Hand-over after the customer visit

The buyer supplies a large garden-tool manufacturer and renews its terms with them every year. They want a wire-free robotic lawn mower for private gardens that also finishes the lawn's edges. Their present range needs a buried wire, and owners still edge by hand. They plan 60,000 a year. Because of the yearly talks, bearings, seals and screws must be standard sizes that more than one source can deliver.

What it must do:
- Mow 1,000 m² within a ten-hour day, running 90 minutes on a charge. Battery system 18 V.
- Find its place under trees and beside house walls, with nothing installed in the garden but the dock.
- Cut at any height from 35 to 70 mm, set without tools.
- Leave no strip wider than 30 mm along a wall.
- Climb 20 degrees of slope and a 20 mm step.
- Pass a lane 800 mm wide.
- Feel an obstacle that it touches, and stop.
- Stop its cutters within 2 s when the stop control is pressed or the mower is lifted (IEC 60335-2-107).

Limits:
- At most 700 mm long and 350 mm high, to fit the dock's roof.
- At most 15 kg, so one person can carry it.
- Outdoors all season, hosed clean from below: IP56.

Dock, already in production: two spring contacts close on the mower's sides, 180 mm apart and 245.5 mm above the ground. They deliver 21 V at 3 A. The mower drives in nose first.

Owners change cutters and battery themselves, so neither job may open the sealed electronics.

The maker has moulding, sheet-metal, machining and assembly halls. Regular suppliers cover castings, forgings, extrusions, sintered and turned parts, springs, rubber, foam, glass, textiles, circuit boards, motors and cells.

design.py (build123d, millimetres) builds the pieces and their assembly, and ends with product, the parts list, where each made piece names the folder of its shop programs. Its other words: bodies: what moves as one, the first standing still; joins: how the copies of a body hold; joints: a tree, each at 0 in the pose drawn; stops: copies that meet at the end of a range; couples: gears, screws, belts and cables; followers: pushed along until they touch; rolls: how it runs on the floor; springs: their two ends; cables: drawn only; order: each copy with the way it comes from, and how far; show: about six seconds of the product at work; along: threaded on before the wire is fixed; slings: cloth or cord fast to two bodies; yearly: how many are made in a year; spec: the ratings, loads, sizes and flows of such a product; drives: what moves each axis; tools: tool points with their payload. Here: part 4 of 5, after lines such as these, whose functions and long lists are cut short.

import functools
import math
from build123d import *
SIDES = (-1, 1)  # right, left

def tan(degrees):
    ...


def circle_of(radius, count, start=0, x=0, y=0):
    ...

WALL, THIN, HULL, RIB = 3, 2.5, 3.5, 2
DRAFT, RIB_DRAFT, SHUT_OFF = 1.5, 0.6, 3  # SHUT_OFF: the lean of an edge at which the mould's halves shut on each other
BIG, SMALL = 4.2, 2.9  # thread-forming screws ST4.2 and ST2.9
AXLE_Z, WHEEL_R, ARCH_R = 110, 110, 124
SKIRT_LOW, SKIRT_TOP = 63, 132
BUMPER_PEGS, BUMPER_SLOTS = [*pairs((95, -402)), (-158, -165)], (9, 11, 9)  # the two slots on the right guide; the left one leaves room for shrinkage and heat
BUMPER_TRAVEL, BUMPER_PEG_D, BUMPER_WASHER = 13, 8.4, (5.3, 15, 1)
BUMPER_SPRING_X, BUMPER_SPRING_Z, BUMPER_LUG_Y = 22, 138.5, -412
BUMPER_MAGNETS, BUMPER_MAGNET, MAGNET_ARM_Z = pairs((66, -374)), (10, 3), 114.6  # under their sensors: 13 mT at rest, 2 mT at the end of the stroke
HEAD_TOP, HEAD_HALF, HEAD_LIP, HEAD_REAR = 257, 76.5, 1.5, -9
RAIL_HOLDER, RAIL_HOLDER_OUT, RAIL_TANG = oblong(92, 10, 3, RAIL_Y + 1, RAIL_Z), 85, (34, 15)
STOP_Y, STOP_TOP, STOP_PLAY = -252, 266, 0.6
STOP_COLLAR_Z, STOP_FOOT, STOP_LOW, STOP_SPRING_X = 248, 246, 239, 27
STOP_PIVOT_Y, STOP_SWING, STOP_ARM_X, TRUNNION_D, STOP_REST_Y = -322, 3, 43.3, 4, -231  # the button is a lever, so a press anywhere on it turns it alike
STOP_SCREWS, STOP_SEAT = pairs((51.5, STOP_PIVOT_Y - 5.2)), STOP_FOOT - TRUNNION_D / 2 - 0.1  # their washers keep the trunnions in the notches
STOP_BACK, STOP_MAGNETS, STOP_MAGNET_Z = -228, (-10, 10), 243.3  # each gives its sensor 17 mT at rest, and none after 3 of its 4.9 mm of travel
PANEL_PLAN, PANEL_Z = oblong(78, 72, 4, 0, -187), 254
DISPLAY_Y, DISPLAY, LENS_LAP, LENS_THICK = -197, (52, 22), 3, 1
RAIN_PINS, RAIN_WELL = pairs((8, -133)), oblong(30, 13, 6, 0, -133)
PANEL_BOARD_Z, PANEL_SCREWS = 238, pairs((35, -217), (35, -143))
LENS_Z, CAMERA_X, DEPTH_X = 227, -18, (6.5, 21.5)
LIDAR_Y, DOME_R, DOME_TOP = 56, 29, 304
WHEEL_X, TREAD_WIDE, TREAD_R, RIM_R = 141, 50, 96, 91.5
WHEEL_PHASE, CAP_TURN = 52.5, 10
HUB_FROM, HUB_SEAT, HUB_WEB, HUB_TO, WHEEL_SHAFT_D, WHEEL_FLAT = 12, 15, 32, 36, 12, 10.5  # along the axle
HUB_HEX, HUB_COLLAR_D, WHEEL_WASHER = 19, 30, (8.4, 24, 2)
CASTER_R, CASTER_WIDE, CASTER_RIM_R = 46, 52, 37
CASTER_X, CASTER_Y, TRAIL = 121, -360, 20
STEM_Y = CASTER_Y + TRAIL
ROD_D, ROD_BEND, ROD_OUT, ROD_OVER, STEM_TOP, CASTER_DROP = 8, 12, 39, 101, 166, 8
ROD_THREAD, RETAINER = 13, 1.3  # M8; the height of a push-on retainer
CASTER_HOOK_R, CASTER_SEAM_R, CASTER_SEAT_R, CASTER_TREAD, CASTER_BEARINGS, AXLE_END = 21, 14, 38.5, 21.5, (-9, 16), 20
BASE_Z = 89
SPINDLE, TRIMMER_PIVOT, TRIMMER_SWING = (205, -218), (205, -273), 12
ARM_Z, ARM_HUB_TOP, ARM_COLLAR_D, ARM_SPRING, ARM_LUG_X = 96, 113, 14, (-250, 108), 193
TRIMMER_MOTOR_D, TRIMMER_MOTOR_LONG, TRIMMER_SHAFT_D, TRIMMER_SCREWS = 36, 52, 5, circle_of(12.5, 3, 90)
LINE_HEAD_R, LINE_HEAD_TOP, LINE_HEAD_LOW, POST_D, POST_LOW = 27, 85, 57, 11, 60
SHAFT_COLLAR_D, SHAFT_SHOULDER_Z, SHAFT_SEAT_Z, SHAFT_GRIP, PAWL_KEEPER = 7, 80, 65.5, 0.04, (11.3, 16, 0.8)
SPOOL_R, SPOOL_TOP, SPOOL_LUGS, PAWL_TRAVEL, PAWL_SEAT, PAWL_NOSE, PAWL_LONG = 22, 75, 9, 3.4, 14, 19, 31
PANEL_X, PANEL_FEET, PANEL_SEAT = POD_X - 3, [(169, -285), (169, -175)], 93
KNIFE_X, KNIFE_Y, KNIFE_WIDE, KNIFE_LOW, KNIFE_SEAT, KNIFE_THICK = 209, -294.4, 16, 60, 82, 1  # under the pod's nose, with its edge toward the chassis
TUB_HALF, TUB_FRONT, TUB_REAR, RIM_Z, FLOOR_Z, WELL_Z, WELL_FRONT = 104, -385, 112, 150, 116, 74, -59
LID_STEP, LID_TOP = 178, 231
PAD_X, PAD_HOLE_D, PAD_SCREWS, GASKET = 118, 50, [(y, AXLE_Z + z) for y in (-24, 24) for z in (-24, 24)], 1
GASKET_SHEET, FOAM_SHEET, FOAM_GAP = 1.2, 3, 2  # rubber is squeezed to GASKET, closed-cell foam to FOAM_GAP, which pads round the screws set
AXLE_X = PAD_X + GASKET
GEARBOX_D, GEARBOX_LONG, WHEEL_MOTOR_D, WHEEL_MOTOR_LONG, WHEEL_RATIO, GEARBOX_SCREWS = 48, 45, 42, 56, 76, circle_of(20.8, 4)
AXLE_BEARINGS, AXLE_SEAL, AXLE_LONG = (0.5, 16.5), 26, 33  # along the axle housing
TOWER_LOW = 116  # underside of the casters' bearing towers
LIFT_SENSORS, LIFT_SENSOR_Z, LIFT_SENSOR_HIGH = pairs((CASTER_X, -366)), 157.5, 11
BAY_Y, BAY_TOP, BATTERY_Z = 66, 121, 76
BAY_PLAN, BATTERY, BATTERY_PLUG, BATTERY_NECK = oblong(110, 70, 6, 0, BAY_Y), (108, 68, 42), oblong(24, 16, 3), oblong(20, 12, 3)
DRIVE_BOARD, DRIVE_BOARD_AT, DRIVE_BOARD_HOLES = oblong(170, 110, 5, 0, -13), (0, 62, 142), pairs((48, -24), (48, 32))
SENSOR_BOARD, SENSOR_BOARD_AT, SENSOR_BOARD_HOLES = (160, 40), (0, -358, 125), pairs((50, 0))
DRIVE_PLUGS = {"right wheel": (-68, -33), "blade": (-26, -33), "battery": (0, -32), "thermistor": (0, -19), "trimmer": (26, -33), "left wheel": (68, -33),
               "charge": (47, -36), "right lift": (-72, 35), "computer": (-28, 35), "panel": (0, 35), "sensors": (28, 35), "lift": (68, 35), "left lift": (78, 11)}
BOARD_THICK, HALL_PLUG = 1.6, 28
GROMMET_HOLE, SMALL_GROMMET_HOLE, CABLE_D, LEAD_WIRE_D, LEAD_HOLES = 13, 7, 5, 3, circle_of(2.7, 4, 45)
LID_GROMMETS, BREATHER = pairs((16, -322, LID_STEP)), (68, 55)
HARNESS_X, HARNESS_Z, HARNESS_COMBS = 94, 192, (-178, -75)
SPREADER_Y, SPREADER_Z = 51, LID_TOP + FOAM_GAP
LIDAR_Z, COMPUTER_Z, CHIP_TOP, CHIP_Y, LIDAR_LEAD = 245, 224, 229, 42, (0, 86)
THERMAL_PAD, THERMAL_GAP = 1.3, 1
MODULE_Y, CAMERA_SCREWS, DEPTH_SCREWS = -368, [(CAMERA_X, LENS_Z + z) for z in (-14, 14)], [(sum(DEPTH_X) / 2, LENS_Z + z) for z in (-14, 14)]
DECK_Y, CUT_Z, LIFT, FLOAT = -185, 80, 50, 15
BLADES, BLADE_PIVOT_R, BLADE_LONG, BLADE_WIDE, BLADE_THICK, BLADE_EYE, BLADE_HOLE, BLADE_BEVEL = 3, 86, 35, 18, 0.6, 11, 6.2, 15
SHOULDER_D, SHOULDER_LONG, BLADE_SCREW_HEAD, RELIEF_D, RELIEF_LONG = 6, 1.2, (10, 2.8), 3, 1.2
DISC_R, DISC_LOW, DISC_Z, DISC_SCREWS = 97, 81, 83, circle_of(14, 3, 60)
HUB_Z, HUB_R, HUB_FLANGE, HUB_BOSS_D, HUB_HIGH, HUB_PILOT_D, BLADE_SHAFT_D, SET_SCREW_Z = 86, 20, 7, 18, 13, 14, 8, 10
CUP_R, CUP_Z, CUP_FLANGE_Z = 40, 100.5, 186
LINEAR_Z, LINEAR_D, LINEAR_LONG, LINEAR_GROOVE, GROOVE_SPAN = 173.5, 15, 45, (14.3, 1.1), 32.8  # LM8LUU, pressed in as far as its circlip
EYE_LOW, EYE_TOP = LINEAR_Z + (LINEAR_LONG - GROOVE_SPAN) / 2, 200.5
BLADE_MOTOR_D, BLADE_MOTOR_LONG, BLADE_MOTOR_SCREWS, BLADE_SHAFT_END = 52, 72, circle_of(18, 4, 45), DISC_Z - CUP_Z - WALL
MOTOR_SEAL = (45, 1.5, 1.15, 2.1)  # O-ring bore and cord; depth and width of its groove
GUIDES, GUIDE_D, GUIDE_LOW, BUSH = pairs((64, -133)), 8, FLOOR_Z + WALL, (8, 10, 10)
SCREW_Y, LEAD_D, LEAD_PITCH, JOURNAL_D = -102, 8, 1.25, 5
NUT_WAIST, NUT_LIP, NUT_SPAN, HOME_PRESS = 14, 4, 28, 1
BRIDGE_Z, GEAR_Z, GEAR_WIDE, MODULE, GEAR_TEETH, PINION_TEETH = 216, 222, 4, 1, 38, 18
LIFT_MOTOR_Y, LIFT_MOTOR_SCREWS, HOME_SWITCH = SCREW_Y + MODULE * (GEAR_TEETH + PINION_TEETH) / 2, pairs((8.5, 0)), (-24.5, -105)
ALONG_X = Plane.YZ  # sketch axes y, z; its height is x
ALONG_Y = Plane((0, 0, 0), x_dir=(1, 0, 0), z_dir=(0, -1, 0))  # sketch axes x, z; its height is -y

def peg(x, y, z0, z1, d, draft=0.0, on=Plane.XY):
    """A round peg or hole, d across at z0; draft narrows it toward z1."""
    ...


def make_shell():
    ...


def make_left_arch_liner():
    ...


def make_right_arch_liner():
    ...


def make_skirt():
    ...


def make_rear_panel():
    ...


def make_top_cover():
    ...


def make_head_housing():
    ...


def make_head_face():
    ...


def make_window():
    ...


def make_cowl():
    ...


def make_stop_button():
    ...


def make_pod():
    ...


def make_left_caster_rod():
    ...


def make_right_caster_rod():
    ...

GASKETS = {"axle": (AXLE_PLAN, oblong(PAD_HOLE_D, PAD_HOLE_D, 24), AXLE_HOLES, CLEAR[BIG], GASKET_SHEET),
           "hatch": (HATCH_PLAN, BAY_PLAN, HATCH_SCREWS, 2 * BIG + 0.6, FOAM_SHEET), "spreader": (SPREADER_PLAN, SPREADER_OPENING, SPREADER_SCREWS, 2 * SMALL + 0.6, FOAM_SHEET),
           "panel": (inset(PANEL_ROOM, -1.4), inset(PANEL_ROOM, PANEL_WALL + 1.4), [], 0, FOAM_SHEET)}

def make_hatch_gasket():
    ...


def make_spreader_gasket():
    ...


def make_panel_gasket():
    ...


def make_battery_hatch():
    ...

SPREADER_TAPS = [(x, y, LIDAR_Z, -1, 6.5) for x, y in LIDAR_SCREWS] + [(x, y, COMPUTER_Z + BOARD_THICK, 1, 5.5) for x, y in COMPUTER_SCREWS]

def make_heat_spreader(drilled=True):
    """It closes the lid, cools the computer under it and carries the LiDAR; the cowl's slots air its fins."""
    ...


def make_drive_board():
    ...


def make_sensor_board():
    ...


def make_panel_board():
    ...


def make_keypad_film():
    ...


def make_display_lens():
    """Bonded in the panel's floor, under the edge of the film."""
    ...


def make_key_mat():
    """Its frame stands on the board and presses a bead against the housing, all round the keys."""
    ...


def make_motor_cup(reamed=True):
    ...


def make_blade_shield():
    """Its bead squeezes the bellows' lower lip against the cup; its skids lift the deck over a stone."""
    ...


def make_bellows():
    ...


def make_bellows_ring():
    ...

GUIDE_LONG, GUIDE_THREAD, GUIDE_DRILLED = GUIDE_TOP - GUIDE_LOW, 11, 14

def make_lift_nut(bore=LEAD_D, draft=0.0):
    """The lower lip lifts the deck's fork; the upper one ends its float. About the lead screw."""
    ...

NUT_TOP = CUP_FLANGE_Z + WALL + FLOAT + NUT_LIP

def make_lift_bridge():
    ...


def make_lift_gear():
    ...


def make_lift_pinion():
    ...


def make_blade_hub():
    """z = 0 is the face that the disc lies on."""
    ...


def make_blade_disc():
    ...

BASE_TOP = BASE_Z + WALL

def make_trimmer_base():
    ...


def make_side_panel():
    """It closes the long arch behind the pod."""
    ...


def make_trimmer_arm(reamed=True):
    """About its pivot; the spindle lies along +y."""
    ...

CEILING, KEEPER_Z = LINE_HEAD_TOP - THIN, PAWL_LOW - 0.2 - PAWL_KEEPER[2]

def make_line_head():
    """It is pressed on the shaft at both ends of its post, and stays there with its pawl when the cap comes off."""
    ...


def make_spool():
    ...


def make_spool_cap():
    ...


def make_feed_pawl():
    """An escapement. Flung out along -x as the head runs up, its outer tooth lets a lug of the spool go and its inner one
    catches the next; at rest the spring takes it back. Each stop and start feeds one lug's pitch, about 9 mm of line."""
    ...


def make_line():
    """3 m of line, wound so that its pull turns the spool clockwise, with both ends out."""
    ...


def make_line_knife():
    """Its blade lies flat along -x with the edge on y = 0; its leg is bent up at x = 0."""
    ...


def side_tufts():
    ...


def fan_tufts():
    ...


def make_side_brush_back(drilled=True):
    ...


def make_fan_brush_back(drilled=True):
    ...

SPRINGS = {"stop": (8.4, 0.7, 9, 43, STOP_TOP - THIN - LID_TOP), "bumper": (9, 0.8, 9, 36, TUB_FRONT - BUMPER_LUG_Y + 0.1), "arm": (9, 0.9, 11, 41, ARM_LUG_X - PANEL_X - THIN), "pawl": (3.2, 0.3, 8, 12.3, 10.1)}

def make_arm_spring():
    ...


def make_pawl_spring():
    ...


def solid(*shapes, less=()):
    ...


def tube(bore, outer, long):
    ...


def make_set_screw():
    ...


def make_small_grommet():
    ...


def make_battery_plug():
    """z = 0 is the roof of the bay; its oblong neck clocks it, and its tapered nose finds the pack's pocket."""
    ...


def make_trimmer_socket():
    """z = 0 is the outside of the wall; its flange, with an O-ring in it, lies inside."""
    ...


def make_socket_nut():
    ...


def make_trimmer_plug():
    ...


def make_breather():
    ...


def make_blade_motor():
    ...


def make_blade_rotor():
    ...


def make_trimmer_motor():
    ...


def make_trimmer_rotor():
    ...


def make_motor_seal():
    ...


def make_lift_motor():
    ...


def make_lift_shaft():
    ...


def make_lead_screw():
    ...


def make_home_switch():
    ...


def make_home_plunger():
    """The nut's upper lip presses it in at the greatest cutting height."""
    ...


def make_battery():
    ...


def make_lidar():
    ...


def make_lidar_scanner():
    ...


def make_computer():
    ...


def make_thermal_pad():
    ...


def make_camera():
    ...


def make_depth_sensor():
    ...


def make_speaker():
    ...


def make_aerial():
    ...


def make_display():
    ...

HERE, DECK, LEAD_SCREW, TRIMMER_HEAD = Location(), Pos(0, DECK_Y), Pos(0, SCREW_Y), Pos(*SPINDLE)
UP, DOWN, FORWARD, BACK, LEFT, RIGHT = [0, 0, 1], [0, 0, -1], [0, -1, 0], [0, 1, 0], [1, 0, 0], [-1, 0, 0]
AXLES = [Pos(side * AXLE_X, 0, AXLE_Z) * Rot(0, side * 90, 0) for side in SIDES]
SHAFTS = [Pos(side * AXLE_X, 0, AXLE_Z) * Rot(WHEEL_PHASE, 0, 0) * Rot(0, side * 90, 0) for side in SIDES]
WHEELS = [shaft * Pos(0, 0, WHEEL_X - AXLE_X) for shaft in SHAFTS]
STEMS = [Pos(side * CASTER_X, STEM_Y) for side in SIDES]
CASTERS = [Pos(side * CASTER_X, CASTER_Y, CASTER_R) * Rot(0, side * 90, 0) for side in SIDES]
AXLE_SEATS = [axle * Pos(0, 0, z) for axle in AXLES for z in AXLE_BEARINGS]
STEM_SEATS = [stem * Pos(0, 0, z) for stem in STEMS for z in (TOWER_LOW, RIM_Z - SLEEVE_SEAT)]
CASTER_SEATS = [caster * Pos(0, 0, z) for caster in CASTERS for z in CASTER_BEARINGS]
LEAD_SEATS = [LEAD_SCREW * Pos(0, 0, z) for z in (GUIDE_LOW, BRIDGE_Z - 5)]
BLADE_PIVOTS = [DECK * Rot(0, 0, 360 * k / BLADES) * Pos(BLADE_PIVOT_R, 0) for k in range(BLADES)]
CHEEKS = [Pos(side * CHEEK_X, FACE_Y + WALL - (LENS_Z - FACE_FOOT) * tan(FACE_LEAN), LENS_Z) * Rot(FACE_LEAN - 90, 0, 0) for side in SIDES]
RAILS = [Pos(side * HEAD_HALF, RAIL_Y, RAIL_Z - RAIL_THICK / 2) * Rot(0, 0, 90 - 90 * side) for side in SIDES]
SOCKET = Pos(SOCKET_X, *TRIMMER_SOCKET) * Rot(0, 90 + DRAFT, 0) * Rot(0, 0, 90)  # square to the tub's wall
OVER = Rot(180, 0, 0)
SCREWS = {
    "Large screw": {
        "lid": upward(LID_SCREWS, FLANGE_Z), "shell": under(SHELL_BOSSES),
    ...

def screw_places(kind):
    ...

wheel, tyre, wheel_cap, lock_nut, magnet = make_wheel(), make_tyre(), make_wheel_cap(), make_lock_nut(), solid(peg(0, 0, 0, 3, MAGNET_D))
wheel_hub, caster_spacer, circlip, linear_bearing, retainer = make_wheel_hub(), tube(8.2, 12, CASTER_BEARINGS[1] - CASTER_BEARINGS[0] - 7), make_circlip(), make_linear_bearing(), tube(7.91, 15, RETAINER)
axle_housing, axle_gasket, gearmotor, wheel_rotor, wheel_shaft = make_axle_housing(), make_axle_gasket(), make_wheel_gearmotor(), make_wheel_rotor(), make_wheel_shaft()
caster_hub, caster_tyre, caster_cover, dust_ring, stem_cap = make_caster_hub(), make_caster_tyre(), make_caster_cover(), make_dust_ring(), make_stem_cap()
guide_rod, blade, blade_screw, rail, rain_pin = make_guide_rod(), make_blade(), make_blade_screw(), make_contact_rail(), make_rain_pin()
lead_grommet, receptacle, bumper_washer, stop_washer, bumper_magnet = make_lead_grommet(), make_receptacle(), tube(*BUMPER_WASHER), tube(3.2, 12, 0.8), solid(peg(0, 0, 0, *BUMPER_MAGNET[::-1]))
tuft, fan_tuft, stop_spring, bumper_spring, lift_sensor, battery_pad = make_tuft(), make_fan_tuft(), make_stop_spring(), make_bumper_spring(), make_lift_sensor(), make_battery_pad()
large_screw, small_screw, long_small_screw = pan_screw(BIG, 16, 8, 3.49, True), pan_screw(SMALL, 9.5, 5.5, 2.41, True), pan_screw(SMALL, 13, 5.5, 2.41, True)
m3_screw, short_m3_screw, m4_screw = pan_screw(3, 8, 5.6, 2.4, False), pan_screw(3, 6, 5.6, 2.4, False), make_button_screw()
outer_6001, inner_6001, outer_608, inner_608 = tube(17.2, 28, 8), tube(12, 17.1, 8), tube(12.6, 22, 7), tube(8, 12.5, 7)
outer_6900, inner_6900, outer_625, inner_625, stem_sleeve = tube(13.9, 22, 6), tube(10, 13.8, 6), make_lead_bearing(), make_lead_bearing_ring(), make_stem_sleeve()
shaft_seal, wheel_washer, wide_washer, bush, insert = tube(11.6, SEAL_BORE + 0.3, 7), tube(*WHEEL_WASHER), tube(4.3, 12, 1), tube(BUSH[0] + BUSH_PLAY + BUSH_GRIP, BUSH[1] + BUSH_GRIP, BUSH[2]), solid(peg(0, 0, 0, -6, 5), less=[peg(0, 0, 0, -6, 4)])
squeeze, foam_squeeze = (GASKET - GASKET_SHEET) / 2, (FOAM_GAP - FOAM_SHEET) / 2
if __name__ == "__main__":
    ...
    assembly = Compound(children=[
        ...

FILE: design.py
        *[Pos(*at) * lead_grommet for at in LID_GROMMETS],  # Lead grommet
        Pos(0, BAY_Y, BAY_TOP) * make_battery_plug(),  # Battery plug-1
        SOCKET * make_trimmer_socket(),  # Trimmer socket-1
        SOCKET * make_socket_nut(),  # Socket nut-1
        SOCKET * make_trimmer_plug(),  # Trimmer plug-1
        Pos(*LIDAR_LEAD, SPREADER_Z + WALL) * make_small_grommet(),  # Small grommet-1
        Pos(*BREATHER, LID_TOP) * make_breather(),  # Breather-1
        HERE * make_battery_hatch(),  # Battery hatch-1
        Pos(0, 0, WELL_Z - FOAM_GAP + foam_squeeze) * make_hatch_gasket(),  # Hatch gasket-1
        Pos(0, BAY_Y, BATTERY_Z) * make_battery(),  # Battery-1
        *[Pos(side * 30, BAY_Y, BATTERY_Z + BATTERY[2]) * battery_pad for side in SIDES],  # Battery pad
        Pos(*DRIVE_BOARD_AT) * make_drive_board(),  # Drive board-1
        Pos(*SENSOR_BOARD_AT) * make_sensor_board(),  # Sensor board-1
        *[Pos(x, y, LIFT_SENSOR_Z) * lift_sensor for x, y in LIFT_SENSORS],  # Lift sensor

        HERE * make_shell(),  # Shell-1
        HERE * make_right_arch_liner(),  # Right arch liner-1
        HERE * make_left_arch_liner(),  # Left arch liner-1
        HERE * make_skirt(),  # Skirt-1
        HERE * make_rear_panel(),  # Rear panel-1
        HERE * make_top_cover(),  # Top cover-1
        HERE * make_cowl(),  # Cowl-1
        HERE * make_head_housing(),  # Head housing-1
        HERE * make_head_face(),  # Head face-1
        HERE * make_window(),  # Window-1
        HERE * make_stop_button(),  # Stop button-1
        *[Pos(side * STOP_SPRING_X, STOP_Y, LID_TOP) * stop_spring for side in SIDES],  # Stop spring
        *[Pos(side * BUMPER_SPRING_X, BUMPER_LUG_Y, BUMPER_SPRING_Z) * Rot(-90, 0, 0) * bumper_spring for side in SIDES],  # Bumper spring
        *[Pos(x, y, SKIRT_TOP - WALL - 1.2) * bumper_washer for x, y in BUMPER_PEGS],  # Bumper washer
        *[Pos(x, y, MAGNET_ARM_Z - 0.6) * OVER * bumper_magnet for x, y in BUMPER_MAGNETS],  # Bumper magnet
        *[stem * Pos(0, 0, STEM_TOP + 1.5) * magnet for stem in STEMS],  # Magnet
        *[ALONG_Y.location * Pos(x, STOP_MAGNET_Z, -STOP_BACK) * magnet for x in STOP_MAGNETS],  # Stop magnet
        *[Pos(x, y, STOP_SEAT) * OVER * stop_washer for x, y in STOP_SCREWS],  # Stop washer
        *[place * rail for place in RAILS],  # Contact rail
        *[place * Pos(-RAIL_TANG[1], 0) * receptacle for place in RAILS],  # Receptacle
        *[Pos(x, y, HEAD_TOP - 0.8) * rain_pin for x, y in RAIN_PINS],  # Rain pin
        Pos(0, 0, PANEL_BOARD_Z) * make_panel_board(),  # Panel board-1
        Pos(0, DISPLAY_Y, PANEL_BOARD_Z + BOARD_THICK) * make_display(),  # Display-1
        HERE * make_key_mat(),  # Key mat-1
        Pos(0, 0, PANEL_Z) * make_keypad_film(),  # Keypad film-1
        Pos(0, 0, PANEL_Z - LENS_THICK) * make_display_lens(),  # Display lens-1
        Pos(0, 0, LID_TOP + foam_squeeze) * make_panel_gasket(),  # Panel gasket-1
        ALONG_Y.location * Pos(CAMERA_X, LENS_Z, -MODULE_Y) * make_camera(),  # Camera-1
        ALONG_Y.location * Pos(sum(DEPTH_X) / 2, LENS_Z, -MODULE_Y) * make_depth_sensor(),  # Depth sensor-1
        CHEEKS[0] * make_speaker(),  # Speaker-1
        CHEEKS[1] * make_aerial(),  # Aerial-1
        HERE * make_heat_spreader(),  # Heat spreader-1
        Pos(0, 0, LID_TOP + foam_squeeze) * make_spreader_gasket(),  # Spreader gasket-1
        Pos(0, 0, COMPUTER_Z) * make_computer(),  # Computer-1
        Pos(0, CHIP_Y, CHIP_TOP + (THERMAL_GAP - THERMAL_PAD) / 2) * make_thermal_pad(),  # Thermal pad-1
        Pos(0, LIDAR_Y, LIDAR_Z) * make_lidar(),  # LiDAR-1
        Pos(0, LIDAR_Y, DOME_TOP - DOME_R) * make_lidar_scanner(),  # LiDAR scanner-1

        *[axle * axle_housing for axle in AXLES],  # Axle housing
        *[axle * Pos(0, 0, squeeze - GASKET) * axle_gasket for axle in AXLES],  # Axle gasket
        *[seat * outer_6001 for seat in AXLE_SEATS],  # Axle bearing
        *[seat * inner_6001 for seat in AXLE_SEATS],  # Axle bearing ring
        *[axle * Pos(0, 0, AXLE_SEAL) * shaft_seal for axle in AXLES],  # Shaft seal
        *[axle * gearmotor for axle in AXLES],  # Wheel gearmotor
        *[axle * wheel_rotor for axle in AXLES],  # Wheel rotor
        *[shaft * wheel_shaft for shaft in SHAFTS],  # Wheel shaft
        *[place * wheel_hub for place in WHEELS],  # Wheel hub
        *[place * wheel for place in WHEELS],  # Wheel
        *[place * tyre for place in WHEELS],  # Tyre
        *[place * Pos(0, 0, HUB_TO) * wheel_washer for place in WHEELS],  # Wheel washer
        *[place * lock_nut for place in [place * Pos(0, 0, HUB_TO + WHEEL_WASHER[2]) for place in WHEELS] + [seat * OVER for seat in CASTER_SEATS[::2]]],  # Lock nut
        *[place * Rot(0, 0, CAP_TURN) * wheel_cap for place in WHEELS],  # Wheel cap

        STEMS[0] * make_right_caster_rod(),  # Right caster rod-1
        STEMS[1] * make_left_caster_rod(),  # Left caster rod-1

        *[seat * stem_sleeve for seat in STEM_SEATS[::2]],  # Stem sleeve
        *[seat * outer_6900 for seat in STEM_SEATS],  # Stem bearing
        *[seat * inner_6900 for seat in STEM_SEATS],  # Stem bearing ring
        *[seat * outer_608 for seat in CASTER_SEATS],  # Caster bearing
        *[seat * inner_608 for seat in CASTER_SEATS],  # Caster bearing ring
        *[place * dust_ring for place in [seat * OVER for seat in STEM_SEATS[::2]] + [seat * Pos(0, 0, 7) for seat in CASTER_SEATS[1::2]]],  # Dust ring
        *[seat * Pos(0, 0, 7) * caster_spacer for seat in CASTER_SEATS[::2]],  # Caster spacer
        *[stem * Pos(0, 0, STEM_TOP) * stem_cap for stem in STEMS],  # Stem cap
        *[caster * caster_hub for caster in CASTERS],  # Caster hub
        *[caster * caster_tyre for caster in CASTERS],  # Caster tyre
        *[caster * caster_cover for caster in CASTERS],  # Caster cover

        *[Pos(x, y, GUIDE_LOW) * guide_rod for x, y in GUIDES],  # Guide rod
        HERE * make_lift_bridge(),  # Lift bridge-1
        *[seat * outer_625 for seat in LEAD_SEATS],  # Lead bearing
        *[seat * inner_625 for seat in LEAD_SEATS],  # Lead bearing ring
        LEAD_SCREW * make_lead_screw(),  # Lead screw-1
        LEAD_SCREW * make_lift_nut(),  # Lift nut-1
        LEAD_SCREW * Pos(0, 0, GEAR_Z) * make_lift_gear(),  # Lift gear-1
        Pos(0, LIFT_MOTOR_Y, BRIDGE_Z) * make_lift_motor(),  # Lift motor-1
        Pos(0, LIFT_MOTOR_Y, BRIDGE_Z) * Rot(0, 0, 90) * make_lift_shaft(),  # Lift shaft-1
        Pos(0, LIFT_MOTOR_Y, GEAR_Z) * Rot(0, 0, 90) * make_lift_pinion(),  # Lift pinion-1
        Pos(*HOME_SWITCH, BRIDGE_Z) * make_home_switch(),  # Home switch-1
        Pos(*HOME_SWITCH, BRIDGE_Z) * make_home_plunger(),  # Home plunger-1
        DECK * make_bellows(),  # Bellows-1
        DECK * make_bellows_ring(),  # Bellows ring-1
        DECK * make_motor_cup(),  # Motor cup-1
        *[Pos(x, y, LINEAR_Z) * linear_bearing for x, y in GUIDES],  # Linear bearing
        *[Pos(x, y, EYE_LOW - 1) * circlip for x, y in GUIDES],  # Circlip
        DECK * Pos(0, 0, CUP_Z + WALL - MOTOR_SEAL[2] + MOTOR_SEAL[1] / 2) * make_motor_seal(),  # Motor seal-1
        DECK * make_blade_shield(),  # Blade shield-1
        DECK * Pos(0, 0, CUP_Z + WALL) * make_blade_motor(),  # Blade motor-1
        DECK * Pos(0, 0, CUP_Z + WALL) * make_blade_rotor(),  # Blade rotor-1
        DECK * Pos(0, 0, HUB_Z) * make_blade_hub(),  # Blade hub-1
        DECK * Pos(BLADE_SHAFT_D / 2 + 4.5, 0, HUB_Z + SET_SCREW_Z) * Rot(0, 90, 0) * make_set_screw(),  # Set screw-1
        DECK * Pos(0, 0, DISC_Z - 1) * wide_washer,  # Hub washer-1
        DECK * make_blade_disc(),  # Blade disc-1
        *[pivot * Pos(0, 0, DISC_LOW) * OVER * insert for pivot in BLADE_PIVOTS],  # Insert
        *[pivot * Pos(0, 0, DISC_LOW) * OVER * blade_screw for pivot in BLADE_PIVOTS],  # Blade screw
        *[pivot * Pos(0, 0, CUT_Z) * blade for pivot in BLADE_PIVOTS],  # Blade

        HERE * make_trimmer_base(),  # Trimmer base-1
        HERE * make_side_panel(),  # Side panel-1
        HERE * make_pod(),  # Pod-1
        Pos(*TRIMMER_PIVOT, BASE_Z - 8) * solid(peg(0, 0, 0, 36, 8)),  # Pivot pin-1
        *[place * retainer for place in [stem * Pos(0, 0, RIM_Z + CASTER_DROP) for stem in STEMS] + [Pos(*TRIMMER_PIVOT, ARM_HUB_TOP + 0.2)]],  # Retainer
        Pos(*TRIMMER_PIVOT) * make_trimmer_arm(),  # Trimmer arm-1
        *[Pos(*TRIMMER_PIVOT, z) * bush for z in (BASE_TOP, ARM_HUB_TOP - BUSH[2])],  # Bush
        ALONG_X.location * Pos(*ARM_SPRING, PANEL_X + THIN) * make_arm_spring(),  # Arm spring-1
        TRIMMER_HEAD * Pos(0, 0, ARM_Z + WALL) * make_trimmer_motor(),  # Trimmer motor-1
        TRIMMER_HEAD * Pos(0, 0, ARM_Z + WALL) * make_trimmer_rotor(),  # Trimmer rotor-1
        TRIMMER_HEAD * make_line_head(),  # Line head-1
        TRIMMER_HEAD * make_feed_pawl(),  # Feed pawl-1
        TRIMMER_HEAD * Pos(-PAWL_SEAT, 0, CEILING - 1.7) * Rot(0, -90, 0) * make_pawl_spring(),  # Pawl spring-1
        TRIMMER_HEAD * Pos(0, 0, KEEPER_Z) * tube(*PAWL_KEEPER),  # Pawl keeper-1
        TRIMMER_HEAD * make_spool(),  # Spool-1
        TRIMMER_HEAD * make_line(),  # Line-1
        TRIMMER_HEAD * make_spool_cap(),  # Spool cap-1
        Pos(KNIFE_X, KNIFE_Y, KNIFE_SEAT) * Rot(0, 0, -90) * Rot(0, -90, 0) * make_line_knife(),  # Line knife-1
        HERE * make_side_brush_back(),  # Side brush back-1
        *[place * tuft for place in side_tufts()],  # Side tuft
        HERE * make_fan_brush_back(),  # Fan brush back-1
        *[place * fan_tuft for place in fan_tufts()],  # Fan tuft

        *[place * large_screw for place in screw_places("Large screw")],  # Large screw
        *[place * small_screw for place in screw_places("Small screw")],  # Small screw
        *[place * long_small_screw for place in screw_places("Long small screw")],  # Long small screw
        *[place * m3_screw for place in screw_places("M3 screw")],  # M3 screw
        *[place * short_m3_screw for place in screw_places("Short M3 screw")],  # Short M3 screw
        *[place * m4_screw for place in screw_places("M4 screw")],  # M4 screw
        *[place * large_screw for place in screw_places("Sealing screw")],  # Sealing screw
        *[place * m3_screw for place in screw_places("Sealing M3 screw")],  # Sealing M3 screw
        *[place * m4_screw for place in screw_places("Sealing M4 screw")],  # Sealing M4 screw
        *[place * m3_screw for place in screw_places("Spool screw")],  # Spool screw
    ])


# ---------------------------------------------------------------- the product

WHITE, BLACK, CHARCOAL, GREY = "#f2f3f6 plastic", "#17181a plastic", "#2b2c2f plastic", "#3a3b3e plastic"
WHEEL_UNIT = "brushless gear motor 18 V 25 W with Hall sensors and 76:1 planetary reducer"
BLADE_UNIT, TRIMMER_UNIT = "brushless blade motor 18 V 60 W 2250 rpm, sealed, with Hall sensors", "brushless trimmer motor 18 V 45 W 7500 rpm, sealed, with Hall sensors"
LIFT_UNIT, LIDAR_UNIT = "DC gear motor 25 mm 18 V 3 W 400 rpm with pulse encoder", "sealed 360 degree dome LiDAR with scan motor, 12 V 5 W"
HOME_UNIT = "sprung plunger microswitch 30 V 0.1 A"


def made(folder, material, finish, **words):
    return {"folder": folder, "material": material, "finish": finish, **words}


def unit(name, material, finish, grams, **words):
    return {"bought": name, "material": material, "finish": finish, "grams": grams, **words}


def thread(d, start, end, male=False):
    return {"male": male, "d": d, "pitch": {3: 0.5, 4: 0.7, 8: 1.25, 12: 1, 16: 1.5}[d], "from": list(start), "to": list(end)}


def tapped(d, places, z0, z1):
    return [thread(d, (x, y, z0), (x, y, z1)) for x, y in places]


def copies(name, *numbers):
    return [f"{name}-{number}" for number in numbers]


def every(name, count):
    return copies(name, *range(1, count + 1))


def screws(*jobs):
    """The names of the screws that do these jobs."""
    return [f"{kind}-{number}" for kind, uses in SCREWS.items() for number, job in enumerate((job for job, places in uses.items() for _ in places), 1) if job in jobs]


def put(names, way, travel):
    return {"put": [names] if isinstance(names, str) else names, "from": list(way), "travel": travel}


def group(name, first, *steps):
    return {"group": name, "steps": [{"put": [first]}, *steps]}


def hinge(name, on, moves, at, axis, **words):
    return {"name": name, "type": "hinge", "on": on, "moves": moves, "at": list(at), "axis": axis, **words}


def slide(name, on, moves, at, axis, low, high, **words):
    return {"name": name, "type": "slide", "on": on, "moves": moves, "at": list(at), "axis": axis, "range": [low, high], **words}


def bearing(name, number):
    return [f"{name} bearing-{number}", f"{name} bearing ring-{number}"]


def rod_threads(side):
    return [thread(8, (-side * AXLE_END, -TRAIL, CASTER_R), (side * (ROD_THREAD - AXLE_END), -TRAIL, CASTER_R), True)]


SHAFT_END = WHEEL_X - AXLE_X + HUB_TO
PIECES = {
    "Tub": made("tub", "PP-GF30", CHARCOAL), "Lid": made("lid", "PP-GF30", CHARCOAL), "Battery hatch": made("battery_hatch", "PP-GF30", CHARCOAL),
    "Shell": made("shell", "ASA", WHITE), "Skirt": made("skirt", "PP", GREY), "Rear panel": made("rear_panel", "PP", CHARCOAL),
    "Right arch liner": made("right_arch_liner", "PP", BLACK), "Left arch liner": made("left_arch_liner", "PP", BLACK),
    "Top cover": made("top_cover", "ASA", BLACK), "Cowl": made("cowl", "ASA", BLACK), "Head housing": made("head_housing", "ASA", BLACK), "Head face": made("head_face", "ASA", BLACK),
    "Window": made("window", "PC", "clear"), "Stop button": made("stop_button", "ASA", "#e0301e plastic"),
    "Contact rail": made("contact_rail", "brass C260", "nickel"), "Rain pin": made("rain_pin", "stainless steel 304", "stainless steel"),
    "Key mat": made("key_mat", "silicone", "#55575b rubber"), "Keypad film": made("keypad_film", "PET", CHARCOAL), "Display lens": made("display_lens", "PC", "clear"),
    "Heat spreader": made("heat_spreader", "aluminium A380", "aluminium", threads=[thread(3, (x, y, z), (x, y, z + way * deep)) for x, y, z, way, deep in SPREADER_TAPS]),
    **{f"{name.title()} gasket": made(f"{name}_gasket", "rubber EPDM" if name == "axle" else "foam", "black rubber") for name in GASKETS},
    **{f"{name.title()} board": made(f"{name}_board", "FR4", "green") for name in ("drive", "sensor", "panel")},
    **{f"{name.title()} spring": made(f"{name}_spring", "stainless steel 304", "stainless steel") for name in SPRINGS},
    "Axle housing": made("axle_housing", "PA6-GF30", BLACK), "Wheel hub": made("wheel_hub", "sintered stainless steel", "steel"), "Wheel": made("wheel", "PP-GF30", CHARCOAL), "Tyre": made("tyre", "TPE", "#222325 rubber"), "Wheel cap": made("wheel_cap", "ASA", CHARCOAL),
    "Right caster rod": made("right_caster_rod", "steel C45", "blackened steel", threads=rod_threads(-1)), "Left caster rod": made("left_caster_rod", "steel C45", "blackened steel", threads=rod_threads(1)),
    "Caster hub": made("caster_hub", "PP-GF30", BLACK), "Caster tyre": made("caster_tyre", "TPE", "#1b1c1e rubber"), "Caster cover": made("caster_cover", "PP", BLACK),
    "Dust ring": made("dust_ring", "cold-heading steel C10C", "blackened steel"), "Stem sleeve": made("stem_sleeve", "brass C360", "brass"), "Stem cap": made("stem_cap", "acetal (POM)", BLACK),
    "Guide rod": made("guide_rod", "hardened shaft steel", "steel", threads=tapped(4, [(0, 0)], 0, GUIDE_THREAD) + tapped(4, [(0, 0)], GUIDE_LONG, GUIDE_LONG - GUIDE_THREAD)),
    "Lift bridge": made("lift_bridge", "PA6-GF30", BLACK), "Lift nut": made("lift_nut", "acetal (POM)", WHITE, threads=tapped(8, [(0, 0)], NUT_TOP, CUP_FLANGE_Z - NUT_LIP)),
    "Lift gear": made("lift_gear", "acetal (POM)", WHITE), "Lift pinion": made("lift_pinion", "acetal (POM)", WHITE),
    "Bellows": made("bellows", "rubber EPDM", "black rubber"), "Bellows ring": made("bellows_ring", "PP-GF30", BLACK),
    "Motor cup": made("motor_cup", "PP-GF30", CHARCOAL), "Blade shield": made("blade_shield", "PP-GF30", BLACK), "Blade disc": made("blade_disc", "PA6-GF30", BLACK),
    "Blade hub": made("blade_hub", "aluminium 6061-T6", "aluminium", threads=[*tapped(4, DISC_SCREWS, 0, HUB_FLANGE), thread(4, (HUB_BOSS_D / 2, 0, SET_SCREW_Z), (BLADE_SHAFT_D / 2, 0, SET_SCREW_Z))]),
    "Blade": made("blade", "stainless steel 420", "stainless steel"), "Blade screw": made("blade_screw", "bolt steel 23MnB4", "zinc steel", threads=[thread(4, (0, 0, -RELIEF_LONG), (0, 0, -7), True)]),
    "Trimmer base": made("trimmer_base", "PA6-GF30", BLACK), "Side panel": made("side_panel", "ASA", BLACK), "Pod": made("pod", "ASA", CHARCOAL), "Trimmer arm": made("trimmer_arm", "PA6-GF30", BLACK),
    "Line head": made("line_head", "PA6-GF30", BLACK), "Spool": made("spool", "PA6", GREY), "Spool cap": made("spool_cap", "PA6", "#2f7fd0 plastic"), "Feed pawl": made("feed_pawl", "acetal (POM)", WHITE),
    "Line knife": made("line_knife", "stainless steel 420", "stainless steel"), "Side brush back": made("side_brush_back", "PVC", BLACK), "Fan brush back": made("fan_brush_back", "PVC", BLACK),

    "Wheel gearmotor": unit(WHEEL_UNIT, "steel", "zinc steel", 600, threads=tapped(3, GEARBOX_SCREWS, 0, -8)), "Wheel rotor": unit(WHEEL_UNIT, "steel", "steel", 90),
    "Wheel shaft": unit(WHEEL_UNIT, "steel", "steel", 160, threads=[thread(8, (0, 0, SHAFT_END + 12), (0, 0, SHAFT_END - 2), True)]),
    "Blade motor": unit(BLADE_UNIT, "aluminium", "aluminium", 470, threads=tapped(4, BLADE_MOTOR_SCREWS, 0, 9)), "Blade rotor": unit(BLADE_UNIT, "steel", "steel", 190, threads=tapped(4, [(0, 0)], BLADE_SHAFT_END, BLADE_SHAFT_END + 11)),
    "Trimmer motor": unit(TRIMMER_UNIT, "aluminium", "blackened steel", 170, threads=tapped(3, TRIMMER_SCREWS, 0, 9)),
    "Trimmer rotor": unit(TRIMMER_UNIT, "steel", "steel", 70, threads=tapped(3, [(0, 0)], POST_LOW - ARM_Z - WALL, POST_LOW + 10 - ARM_Z - WALL)),
    "Lift motor": unit(LIFT_UNIT, "steel", "zinc steel", 95, threads=tapped(3, LIFT_MOTOR_SCREWS, 0, -6)), "Lift shaft": unit(LIFT_UNIT, "steel", "steel", 2),
    "Lead screw": unit("rolled lead screw M8 x 1.25 with 5 mm journals", "stainless steel 304", "stainless steel", 32, threads=[thread(8, (0, 0, GUIDE_LOW + 7), (0, 0, BRIDGE_Z - 7), True)]),
    "LiDAR": unit(LIDAR_UNIT, "PC", "#0b0b0d plastic", 215), "LiDAR scanner": unit(LIDAR_UNIT, "aluminium", "aluminium", 35),
    "Battery": unit("lithium-ion battery pack 5S2P 18 V 5.2 Ah with protection board and thermistor", "PC-ABS", GREY, 800),
    "Computer": unit("computing module, 8 cores, with Wi-Fi and Bluetooth, 12 V 6 W", "FR4", "green", 60),
    "Camera": unit("sealed fisheye camera module 150 degrees 5 V 1 W", "PC", "#12262e plastic", 22), "Depth sensor": unit("sealed solid-state depth sensor module 5 V 2 W", "PC", "#141c26 plastic", 25),
    "Speaker": unit("waterproof loudspeaker 8 ohm 1 W", "ABS", BLACK, 12), "Display": unit("LED display module, four digits, I2C, 3.3 V 0.25 W", "PC", "#0b0b0d plastic", 14),
    "Home switch": unit(HOME_UNIT, "PA6", BLACK, 2), "Home plunger": unit(HOME_UNIT, "PA6", WHITE, 0.1), "Lift sensor": unit("potted linear Hall sensor 3.3 V, flange mount", "PA6", BLACK, 4),
    "Lid seal": unit("silicone sponge cord 4 mm", "silicone", "#d8d8d4 rubber", 14), "Aerial": unit("self-adhesive Wi-Fi and Bluetooth aerial", "FR4", BLACK, 3),
    "Lead grommet": unit("split sealing grommet 13, four holes of 3", "rubber EPDM", "black rubber", 1), "Thermal pad": unit("self-adhesive thermal gap pad 24 x 24, 3 W/mK", "silicone", "#8fa6c4 rubber", 2),
    "Small grommet": unit("sealing grommet 7 x 3.5", "rubber EPDM", "black rubber", 0.3),
    "Battery plug": unit("sealed snap-in blind-mate battery plug, two power poles of 30 A and a thermistor pole", "PA6", "#e0b020 plastic", 9),
    "Trimmer socket": unit("sealed rear-mount panel socket M12 with O-ring, three power and five signal poles, 8 A", "brass", "nickel", 14, threads=[thread(12, (0, 0, 12), (0, 0, 4), True), thread(16, (0, 0, 4), (0, 0, -2), True)]),
    "Socket nut": unit("panel nut M16 x 1.5", "brass", "nickel", 3, threads=tapped(16, [(0, 0)], 0, 3)), "Receptacle": unit("insulated crimp receptacle 9.5 x 1.2, 20 A", "brass", "#2f7fd0 plastic", 2),
    "Trimmer plug": unit("sealed angled plug M12, three power and five signal poles, 8 A", "PA6", BLACK, 14, threads=tapped(12, [(0, 0)], 4.5, 12)),
    "Breather": unit("snap-in breather with PTFE membrane, 12 mm", "PA6", BLACK, 2), "Battery pad": unit("self-adhesive foam pad 24 x 56", "foam", "black rubber", 1),
    "Shaft seal": unit("radial shaft seal 12 x 26 x 7", "rubber NBR", "black rubber", 5), "Bush": unit("plain bush 8 x 10 x 10", "acetal (POM)", "#d9c98a plastic", 0.4),
    "Linear bearing": unit("linear ball bearing LM8LUU", "bearing steel 100Cr6", "steel", 31), "Circlip": unit("circlip DIN 471 15 x 1", "spring steel", "blackened steel", 0.7),
    "Caster spacer": unit("spacer tube 8.2 x 12 x 18", "steel", "zinc steel", 8),
    "Line": unit("nylon trimmer line 1.6 mm x 3 m", "PA6", "#e8e8e0 plastic", 7),
    "Side tuft": unit("nylon bristle tuft 3 x 100", "PA6", BLACK, 0.6), "Fan tuft": unit("nylon bristle tuft 3 x 54", "PA6", BLACK, 0.3),
    "Wheel washer": unit("wide washer ISO 7093 M8", "stainless steel 304", "stainless steel", 6), "Hub washer": unit("wide washer ISO 7093 M4", "stainless steel 304", "stainless steel", 0.8),
    "Bumper washer": unit("wide washer ISO 7093 M5", "stainless steel 304", "stainless steel", 1.2), "Pivot pin": unit("dowel pin ISO 2338 8 x 36, stainless", "stainless steel 303", "stainless steel", 14),
    "Retainer": unit("push-on shaft retainer 8 mm", "spring steel", "blackened steel", 0.4), "Pawl keeper": unit("push-on shaft retainer 11 mm", "stainless spring steel 301", "stainless steel", 0.4),
    "Stop washer": unit("fender washer 3.2 x 12 x 0.8", "stainless steel 304", "stainless steel", 0.6),
    # Every screw whose hole opens into the chassis has an O-ring under its head.
    "Sealing screw": unit("self-sealing thread-forming pan screw 4.2 x 16", "stainless steel 304", "stainless steel", 2, threads=[{"male": True, "d": BIG, "pitch": -1.4, "from": [0, 0, 0], "to": [0, 0, -16]}]),
    "Sealing M3 screw": unit("self-sealing pan screw M3 x 8 with locking patch", "stainless steel 304", "stainless steel", 0.7, threads=[thread(3, (0, 0, 0), (0, 0, -8), True)]),
    "Sealing M4 screw": unit("self-sealing button screw M4 x 10 with locking patch", "stainless steel 304", "stainless steel", 1.2, threads=[thread(4, (0, 0, 0), (0, 0, -10), True)]),
    "Spool screw": unit("left-hand pan screw M3 x 8 with locking patch", "stainless steel 304", "stainless steel", 0.7, threads=[thread(3, (0, 0, 0), (0, 0, -8), True)]),
    **{f"{name} bearing{part}": unit(f"sealed ball bearing {size}-2RS", "bearing steel 100Cr6", "steel", grams * share)
       for name, size, grams in (("Axle", 6001, 22), ("Stem", 6900, 10), ("Caster", 608, 12), ("Lead", 625, 5)) for part, share in (("", 0.75), (" ring", 0.25))},
    **{name: {"bought": size} for name, size in {
        # The metric screws carry a locking patch, and all screws that get wet are stainless, which the stock names do not say
        "Motor seal": "ORING 45x1.5", "Stop magnet": "MAGNET 6x3", "Bumper magnet": "MAGNET 10x3", "Magnet": "MAGNET 6x3", "Insert": "INSERT M4x6", "Lock nut": "ISO7040 M8", "Set screw": "ISO4026 M4x5", "Large screw": "TAPPING 4.2x16",
        "Small screw": "TAPPING 2.9x9.5", "Long small screw": "TAPPING 2.9x13", "M3 screw": "ISO7045 M3x8", "Short M3 screw": "ISO7045 M3x6", "M4 screw": "ISO7380 M4x10"}.items()}}

BODIES = {
    "chassis": ["Tub-1"], "bumper": ["Skirt-1", *every("Bumper magnet", 2)], "stop button": ["Stop button-1", *every("Stop magnet", 2)], "scanner": ["LiDAR scanner-1"],
    "lift pinion": ["Lift shaft-1", "Lift pinion-1"], "lead screw": ["Lead screw-1", "Lift gear-1", *every("Lead bearing ring", 2)], "lift nut": ["Lift nut-1"], "home plunger": ["Home plunger-1"],
    "deck": ["Motor cup-1", "Bellows-1", "Blade shield-1", "Blade motor-1", "Motor seal-1", *every("Linear bearing", 2), *every("Circlip", 2), *screws("blade motor", "shield")],
    "disc": ["Blade rotor-1", "Blade hub-1", "Set screw-1", "Hub washer-1", "Blade disc-1", *every("Insert", BLADES), *every("Blade screw", BLADES), *screws("hub", "disc")],
    **{f"blade {k}": [f"Blade-{k}"] for k in range(1, BLADES + 1)},
    "trimmer arm": ["Trimmer arm-1", "Trimmer motor-1", *every("Bush", 2), *screws("trimmer motor")],
    "line head": ["Trimmer rotor-1", "Line head-1", "Spool-1", "Line-1", "Spool cap-1", "Pawl spring-1", "Pawl keeper-1", *screws("spool")], "pawl": ["Feed pawl-1"]}

JOINS = [
    *[[name, "Lid-1", "snap"] for name in ("Breather-1", *every("Lead grommet", 2))], ["Battery plug-1", "Tub-1", "snap"], ["Display lens-1", "Head housing-1", "glue"],
    *[[f"Receptacle-{k}", f"Contact rail-{k}", "press"] for k in (1, 2)], ["Line head-1", "Trimmer rotor-1", "press"], ["Pawl keeper-1", "Line head-1", "press"],
    *[[pad, "Battery-1", "glue"] for pad in every("Battery pad", 2)], ["Window-1", "Head face-1", "glue"], ["Speaker-1", "Head face-1", "glue"], ["Aerial-1", "Head face-1", "glue"],
    ["Small grommet-1", "Heat spreader-1", "snap"], ["Thermal pad-1", "Heat spreader-1", "glue"], ["Keypad film-1", "Head housing-1", "glue"], ["Display-1", "Panel board-1", "solder"],
    *[[name, "Head housing-1", "glue"] for name in every("Rain pin", 2)],
    *[[f"Bumper magnet-{k}", "Skirt-1", "snap"] for k in (1, 2)], *[[f"Magnet-{k}", f"Stem cap-{k}", "press"] for k in (1, 2)], *[[name, "Stop button-1", "glue"] for name in every("Stop magnet", 2)],
    *[[name, "Trimmer arm-1", "press"] for name in every("Bush", 2)], *[[f"Circlip-{k}", f"Linear bearing-{k}", "snap"] for k in (1, 2)], *[[name, "Motor cup-1", "press"] for name in every("Linear bearing", 2)],
    *[[name, "Blade disc-1", "press"] for name in every("Insert", BLADES)],
    *[[name, "Lead screw-1", "press"] for name in [*every("Lead bearing ring", 2), "Lift gear-1"]],
    ["Lift pinion-1", "Lift shaft-1", "press"], ["Pivot pin-1", "Trimmer base-1", "press"], ["Retainer-3", "Pivot pin-1", "press"], ["Line-1", "Spool-1", "linked"],
    *[[name, "Side brush back-1", "press"] for name in every("Side tuft", len(side_tufts()))], *[[name, "Fan brush back-1", "press"] for name in every("Fan tuft", len(fan_tufts()))]]

JOINTS = [
    slide("cutting height", "chassis", "lift nut", (0, SCREW_Y, CUP_FLANGE_Z), UP, -LIFT, 0), slide("deck float", "lift nut", "deck", (*GUIDES[1], CUP_FLANGE_Z), UP, 0, FLOAT, holds_by="load"),
    hinge("lead screw", "chassis", "lead screw", (0, SCREW_Y, BRIDGE_Z), UP), hinge("lift motor", "chassis", "lift pinion", (0, LIFT_MOTOR_Y, BRIDGE_Z), UP),
    slide("home switch", "chassis", "home plunger", (HOME_SWITCH[0] + 11.5, HOME_SWITCH[1], NUT_TOP), UP, -HOME_PRESS, 0), hinge("blade disc", "deck", "disc", (0, DECK_Y, CUP_Z), UP),
    *[hinge(f"blade {k}", "disc", f"blade {k}", (*at, CUT_Z), UP, holds_by="load") for k, at in enumerate(circle_of(BLADE_PIVOT_R, BLADES, 0, 0, DECK_Y), 1)],
    hinge("trimmer pivot", "chassis", "trimmer arm", (*TRIMMER_PIVOT, ARM_Z), UP, range=[0, TRIMMER_SWING]), hinge("trimmer spindle", "trimmer arm", "line head", (*SPINDLE, ARM_Z), UP),
    slide("line feed", "line head", "pawl", (*SPINDLE, CEILING - 1.7), RIGHT, 0, PAWL_TRAVEL), hinge("LiDAR scan", "chassis", "scanner", (0, LIDAR_Y, DOME_TOP - DOME_R), UP),
    hinge("stop", "chassis", "stop button", (0, STOP_PIVOT_Y, STOP_FOOT), RIGHT, range=[0, STOP_SWING]), slide("bump", "chassis", "bumper", (0, BUMPER_LUG_Y, SKIRT_TOP), BACK, 0, BUMPER_TRAVEL)]

STOPS = [{"joint": joint, "at": at, "between": list(pair)} for joint, at, *pair in (
    ("cutting height", 0, "Lift nut-1", "Lift bridge-1"), ("cutting height", -LIFT, "Lift nut-1", "Tub-1"), ("deck float", 0, "Motor cup-1", "Lift nut-1"), ("deck float", FLOAT, "Motor cup-1", "Lift nut-1"),
    ("trimmer pivot", 0, "Trimmer arm-1", "Trimmer base-1"), ("trimmer pivot", TRIMMER_SWING, "Trimmer arm-1", "Trimmer base-1"),
    ("line feed", 0, "Feed pawl-1", "Line head-1"), ("line feed", PAWL_TRAVEL, "Feed pawl-1", "Line head-1"), ("stop", 0, "Stop button-1", "Head housing-1"), ("stop", STOP_SWING, "Stop button-1", "Lid-1"),
    ("bump", 0, "Skirt-1", "Tub-1"), ("bump", BUMPER_TRAVEL, "Skirt-1", "Tub-1"))]

COUPLES = [
    {"follows": "lead screw", "drive": "cutting height", "ratio": -360 / LEAD_PITCH, "between": ["Lead screw-1", "Lift nut-1"]},
    {"follows": "lift motor", "drive": "lead screw", "ratio": -GEAR_TEETH / PINION_TEETH, "between": ["Lift pinion-1", "Lift gear-1"]}]

DRIVES = [
    {"joint": "cutting height", "by": ["Lift motor-1", "Lift shaft-1"], "rated": 60, "peak": 150, "speed": 4},
    {"joint": "blade disc", "by": ["Blade motor-1", "Blade rotor-1"], "rated": 0.25, "peak": 0.5, "speed": 2250 * 6},
    {"joint": "trimmer spindle", "by": ["Trimmer motor-1", "Trimmer rotor-1"], "rated": 0.055, "peak": 0.12, "speed": 7500 * 6},
    {"joint": "LiDAR scan", "by": ["LiDAR-1", "LiDAR scanner-1"], "rated": 0.002, "peak": 0.005, "speed": 3600}]

AXLE_STEPS, CASTER_STEPS, WHEEL_STEPS = [], [], []

for n, (side, hand) in enumerate(zip(SIDES, ("right", "left")), 1):
    rod, out, back, first, second = f"{hand.title()} caster rod-1", [side, 0, 0], [-side, 0, 0], 2 * n - 1, 2 * n
    BODIES |= {
        f"{hand} wheel": [*[f"{name}-{n}" for name in ("Wheel shaft", "Wheel hub", "Wheel", "Tyre", "Wheel washer", "Lock nut", "Wheel cap")], *copies("Axle bearing ring", first, second)], f"{hand} rotor": [f"Wheel rotor-{n}"],
        f"{hand} swivel": [f"Stem sleeve-{n}", *copies("Stem bearing ring", first, second)],
        f"{hand} rod": [rod, f"Stem cap-{n}", f"Retainer-{n}", f"Caster spacer-{n}", f"Magnet-{n}", f"Lock nut-{2 + n}", *copies("Dust ring", n, 2 + n), *copies("Caster bearing ring", first, second)],
        f"{hand} caster": [f"Caster hub-{n}", f"Caster tyre-{n}", f"Caster cover-{n}", *copies("Caster bearing", first, second)]}
    JOINS += [
        [f"Tyre-{n}", f"Wheel-{n}", "overmould"], [f"Wheel cap-{n}", f"Wheel-{n}", "snap"], [f"Shaft seal-{n}", f"Axle housing-{n}", "press"],
        [f"Caster tyre-{n}", f"Caster hub-{n}", "overmould"], [f"Caster cover-{n}", f"Caster hub-{n}", "snap"],
        *[[name, rod, "press"] for name in (f"Stem cap-{n}", f"Retainer-{n}")], *[[name, rod, "weld"] for name in copies("Dust ring", n, 2 + n)]]
    for k in (first, second):
        JOINS += [[f"Axle bearing-{k}", f"Axle housing-{n}", "press"], [f"Axle bearing ring-{k}", f"Wheel shaft-{n}", "glue"], [f"Stem bearing-{k}", "Tub-1", "press"],
                  [f"Stem bearing ring-{k}", f"Stem sleeve-{n}", "press"], [f"Caster bearing-{k}", f"Caster hub-{n}", "press"]]
    JOINTS += [
        hinge(f"{hand} wheel", "chassis", f"{hand} wheel", (side * AXLE_X, 0, AXLE_Z), LEFT), hinge(f"{hand} rotor", "chassis", f"{hand} rotor", (side * (AXLE_X - GEARBOX_LONG), 0, AXLE_Z), LEFT),
        hinge(f"{hand} swivel", "chassis", f"{hand} swivel", (side * CASTER_X, STEM_Y, TOWER_LOW), UP), slide(f"{hand} caster drop", f"{hand} swivel", f"{hand} rod", (side * CASTER_X, STEM_Y, TOWER_LOW), UP, -CASTER_DROP, 0, lifted=True, holds_by="load"),
        hinge(f"{hand} caster", f"{hand} rod", f"{hand} caster", (side * CASTER_X, CASTER_Y, CASTER_R), LEFT)]
    STOPS += [{"joint": f"{hand} caster drop", "at": 0, "between": [f"Dust ring-{n}", f"Stem sleeve-{n}"]}, {"joint": f"{hand} caster drop", "at": -CASTER_DROP, "between": [f"Retainer-{n}", f"Stem sleeve-{n}"]}]
    COUPLES += [{"follows": f"{hand} rotor", "drive": f"{hand} wheel", "ratio": WHEEL_RATIO, "between": [f"Wheel rotor-{n}", f"Wheel shaft-{n}"], "unit": True}]
    DRIVES += [{"joint": f"{hand} wheel", "by": [f"Wheel gearmotor-{n}", f"Wheel rotor-{n}"], "rated": 3.5, "peak": 7, "speed": 43 * 6}]
    AXLE_STEPS += [
        group(f"{hand} axle", f"Axle housing-{n}", put(bearing("Axle", second), back, 28), put(bearing("Axle", first), back, 12), put(f"Shaft seal-{n}", out, 10),
              put([f"Wheel gearmotor-{n}", f"Wheel rotor-{n}", f"Wheel shaft-{n}"], back, 75), put(screws(f"{hand} gearbox"), out, 40)),
        put(f"Axle gasket-{n}", out, 10), put(f"@{hand} axle", out, 110), put(screws(f"{hand} axle"), out, 40)]
    CASTER_STEPS += [
        group(f"{hand} caster wheel", f"Caster hub-{n}", {"put": [f"Caster tyre-{n}"], "in_place": "poured"}, put(bearing("Caster", first), back, 25), put(f"Caster spacer-{n}", out, 40), put(bearing("Caster", second), out, 15)),
        group(f"{hand} caster", rod, put(f"Dust ring-{n}", UP, 60), put(f"Dust ring-{2 + n}", back, 50), put(f"@{hand} caster wheel", back, 55), put(f"Lock nut-{2 + n}", back, 20), put(f"Caster cover-{n}", back, 55)),
        put(f"@{hand} caster", DOWN, 120), put(f"Retainer-{n}", UP, 15), group(f"{hand} stem cap", f"Stem cap-{n}", put(f"Magnet-{n}", UP, 5)), put(f"@{hand} stem cap", UP, 15)]
    WHEEL_STEPS += [
        group(f"{hand} wheel", f"Wheel-{n}", {"put": [f"Tyre-{n}"], "in_place": "poured"}), put(f"Wheel hub-{n}", out, 40), put(f"@{hand} wheel", out, 80), put(f"Wheel washer-{n}", out, 20), put(f"Lock nut-{n}", out, 20), put(f"Wheel cap-{n}", out, 60)]

SOCKET_AXIS = [1, 0, -tan(DRAFT)]
ORDER = [
    {"put": ["Tub-1"]}, put(bearing("Stem", 1) + bearing("Stem", 3), DOWN, 10), put(every("Stem sleeve", 2), UP, 40), put(bearing("Stem", 2) + bearing("Stem", 4), UP, 10),
    put("Battery plug-1", DOWN, 65), put("Trimmer socket-1", [-1, 0, tan(DRAFT)], 18), put("Socket nut-1", SOCKET_AXIS, 14), *AXLE_STEPS,

    put("Bellows-1", UP, 60), put("Bellows ring-1", UP, 30), put(screws("bellows"), UP, 40), put(every("Guide rod", 2), UP, 40), put(screws("rods"), DOWN, 15),
    group("lead screw", "Lead screw-1", put("Lift nut-1", UP, 50), put(bearing("Lead", 1), DOWN, 8), put(bearing("Lead", 2), UP, 18)),
    group("deck", "Motor cup-1", put(every("Linear bearing", 2), DOWN, 42), put(every("Circlip", 2), DOWN, 8), put("Motor seal-1", UP, 100),
          put(["Blade motor-1", "Blade rotor-1"], UP, 120), put(screws("blade motor"), DOWN, 25),
          put("Blade hub-1", DOWN, 20), put("Hub washer-1", DOWN, 5), put(screws("hub"), DOWN, 15), put("Set screw-1", LEFT, 20), put("@lead screw", BACK, 25)), put("@deck", UP, 160),
    group("bridge", "Lift bridge-1", put(["Lift motor-1", "Lift shaft-1"], DOWN, 20), put(screws("lift motor"), UP, 15), put("Lift pinion-1", UP, 12),
          put(["Home switch-1", "Home plunger-1"], DOWN, 12), put(screws("home switch"), DOWN, 15)),
    put("@bridge", UP, 80), put(screws("bridge"), UP, 15), put("Lift gear-1", UP, 12),

    put(["Drive board-1", "Sensor board-1"], UP, 30), put(screws("drive board", "sensor board"), UP, 30),
    group("bumper", "Skirt-1", put(every("Bumper magnet", 2), UP, 25)), put("@bumper", DOWN, 110), put(every("Bumper spring", 2), DOWN, 80),
    put(every("Bumper washer", len(BUMPER_PEGS)), DOWN, 70), put(screws("bumper"), DOWN, 90), *CASTER_STEPS, put("Lid seal-1", UP, 85),

    group("computer", "Heat spreader-1", put("Small grommet-1", UP, 15), put("Thermal pad-1", DOWN, 10), put("Computer-1", DOWN, 10), put(screws("computer"), DOWN, 12), put(["LiDAR-1", "LiDAR scanner-1"], UP, 10), put(screws("lidar"), UP, 60)),
    group("cover", "Top cover-1", put("Cowl-1", UP, 20), put(screws("cowl"), DOWN, 20)),
    group("face", "Head face-1", put("Window-1", FORWARD, 10), put(["Camera-1", "Depth sensor-1", "Speaker-1", "Aerial-1"], BACK, 40), put(screws("optics"), BACK, 30)),
    group("button", "Stop button-1", put(every("Stop magnet", 2), BACK, 6)), group("panel", "Panel board-1", put("Display-1", UP, 5)),
    group("head", "Head housing-1", put("Contact rail-1", RIGHT, 45), put("Contact rail-2", LEFT, 45), put(screws("rails"), DOWN, 60), put("Receptacle-1", LEFT, 14), put("Receptacle-2", RIGHT, 14),
          put([*every("Rain pin", 2), "Display lens-1"], UP, 12), put("Keypad film-1", UP, 12), put("@button", DOWN, 75), put(every("Stop washer", 2), DOWN, 55), put(screws("stop"), DOWN, 65),
          put("Key mat-1", DOWN, 65), put("@panel", DOWN, 65), put(screws("panel board"), DOWN, 60)),
    group("top", "Lid-1", put([*every("Lead grommet", 2), *every("Lift sensor", 2), "Breather-1"], UP, 60), put(screws("lift sensors"), UP, 90),
          put(["Spreader gasket-1", "Panel gasket-1"], UP, 20), put("@computer", UP, 30), put(screws("spreader"), UP, 75),
          put(["Right arch liner-1", "Left arch liner-1"], UP, 100), put(screws("liners"), UP, 90), put("Shell-1", UP, 180), put(screws("shell"), DOWN, 110), put("@cover", UP, 120), put(screws("cover"), DOWN, 110),
          put("@face", UP, 120), put(screws("face"), UP, 120), put(every("Stop spring", 2), UP, 80), put("@head", UP, 120), put(screws("head"), DOWN, 115)),
    # The top is wired on the bench. Its five plugs reach the drive board on service loops while it is held 110 above the tub.
    put("@top", UP, 110), put(screws("lid"), DOWN, 170),

    group("battery", "Battery-1", put(every("Battery pad", 2), UP, 5)), put("@battery", DOWN, 130), put("Hatch gasket-1", DOWN, 80), put("Battery hatch-1", DOWN, 80), put(screws("hatch"), DOWN, 90),
    put("Rear panel-1", DOWN, 160), put(screws("tail"), DOWN, 150), put("Blade shield-1", DOWN, 105), put(screws("shield"), DOWN, 110),
    group("disc", "Blade disc-1", put(every("Insert", BLADES), DOWN, 10), put(every("Blade", BLADES), DOWN, 5), put(every("Blade screw", BLADES), DOWN, 12)), put("@disc", DOWN, 95), put(screws("disc"), DOWN, 95),

    group("arm", "Trimmer arm-1", put("Bush-1", DOWN, 20), put("Bush-2", UP, 12), put(["Trimmer motor-1", "Trimmer rotor-1"], UP, 60), put(screws("trimmer motor"), DOWN, 45)),
    group("spool", "Spool-1", {"put": ["Line-1"], "in_place": "wound"}),
    group("side brush", "Side brush back-1", *[put(f"Side tuft-{k}", Axis(place).direction, 10) for k, place in enumerate(side_tufts(), 1)]),
    group("fan brush", "Fan brush back-1", *[put(f"Fan tuft-{k}", Axis(place).direction, 10) for k, place in enumerate(fan_tufts(), 1)]),
    group("trimmer", "Trimmer base-1", put("Pivot pin-1", UP, 55), put("@arm", UP, 75), put("Retainer-3", UP, 40), put("Side panel-1", UP, 70), put(screws("side panel"), UP, 150), put("Arm spring-1", UP, 130),
          put("Pod-1", LEFT, 120), put(screws("pod"), RIGHT, 75), put("@fan brush", DOWN, 40), put(screws("fan brush"), DOWN, 90),
          put("Line head-1", DOWN, 30), put("Feed pawl-1", DOWN, 30), put("Pawl spring-1", DOWN, 30), put("Pawl keeper-1", DOWN, 30), put("@spool", DOWN, 30), put("Spool cap-1", DOWN, 12),
          put(screws("spool"), DOWN, 15), put("@side brush", LEFT, 30), put("Line knife-1", DOWN, 40), put(screws("side brush", "knife"), DOWN, 90)),
    put("Trimmer plug-1", SOCKET_AXIS, 14), put("@trimmer", DOWN, 240), put(screws("trimmer"), DOWN, 150), *WHEEL_STEPS]


def cable(d, *stations, finish="black rubber"):
    """Stations are (x, y, z, direction), with the body's name last if it isn't the chassis."""
    return {"d": d, "finish": finish, "through": [[body[0] if body else "chassis", [x, y, z], way] for x, y, z, way, *body in stations]}


def plug(name, aside=0, behind=0):
    (x, y), (board_x, board_y, board_z) = DRIVE_PLUGS[name], DRIVE_BOARD_AT
    return board_x + x + aside, board_y + y + behind, board_z + BOARD_THICK + 5, DOWN


def through_nose(side, hole):
    (x, y, z), (dx, dy) = LID_GROMMETS[side > 0], LEAD_HOLES[hole]
    return [(x + side * dx, y + dy, z + dz, DOWN) for dz in (4, -8)]


def from_nose(side, level):
    """Through the lid's grommet, and back along its wall in the combs."""
    return [*through_nose(side, level), (side * 48, -304 - 4 * level, RIM_Z + 2 + 2.5 * level, [side, 1, 0]), (side * HARNESS_X, -245, RIM_Z + 6 + 3.4 * level, BACK),
            *[(side * HARNESS_X, y + dy, HARNESS_Z + 3.4 * level, BACK) for y in HARNESS_COMBS for dy in (-3, 3)]]


def to_computer(x):
    return [(x * 2.6, -8, 198, [-x, 8, 2]), (x, 15, COMPUTER_Z - 4, UP)]


def service_loop(x, z, side, radius=27):
    """One spare turn over the drive board, which begins and ends at x, heading back."""
    middle, y = x - side * radius, DRIVE_BOARD_AT[1] - 6
    return [(x, y, z, BACK), (middle, y + radius, z - 1.5, [-side, 0, 0]), (middle - side * radius, y, z - 3, FORWARD), (middle, y - radius, z - 4.5, [side, 0, 0]), (x, y, z - 6, BACK)]
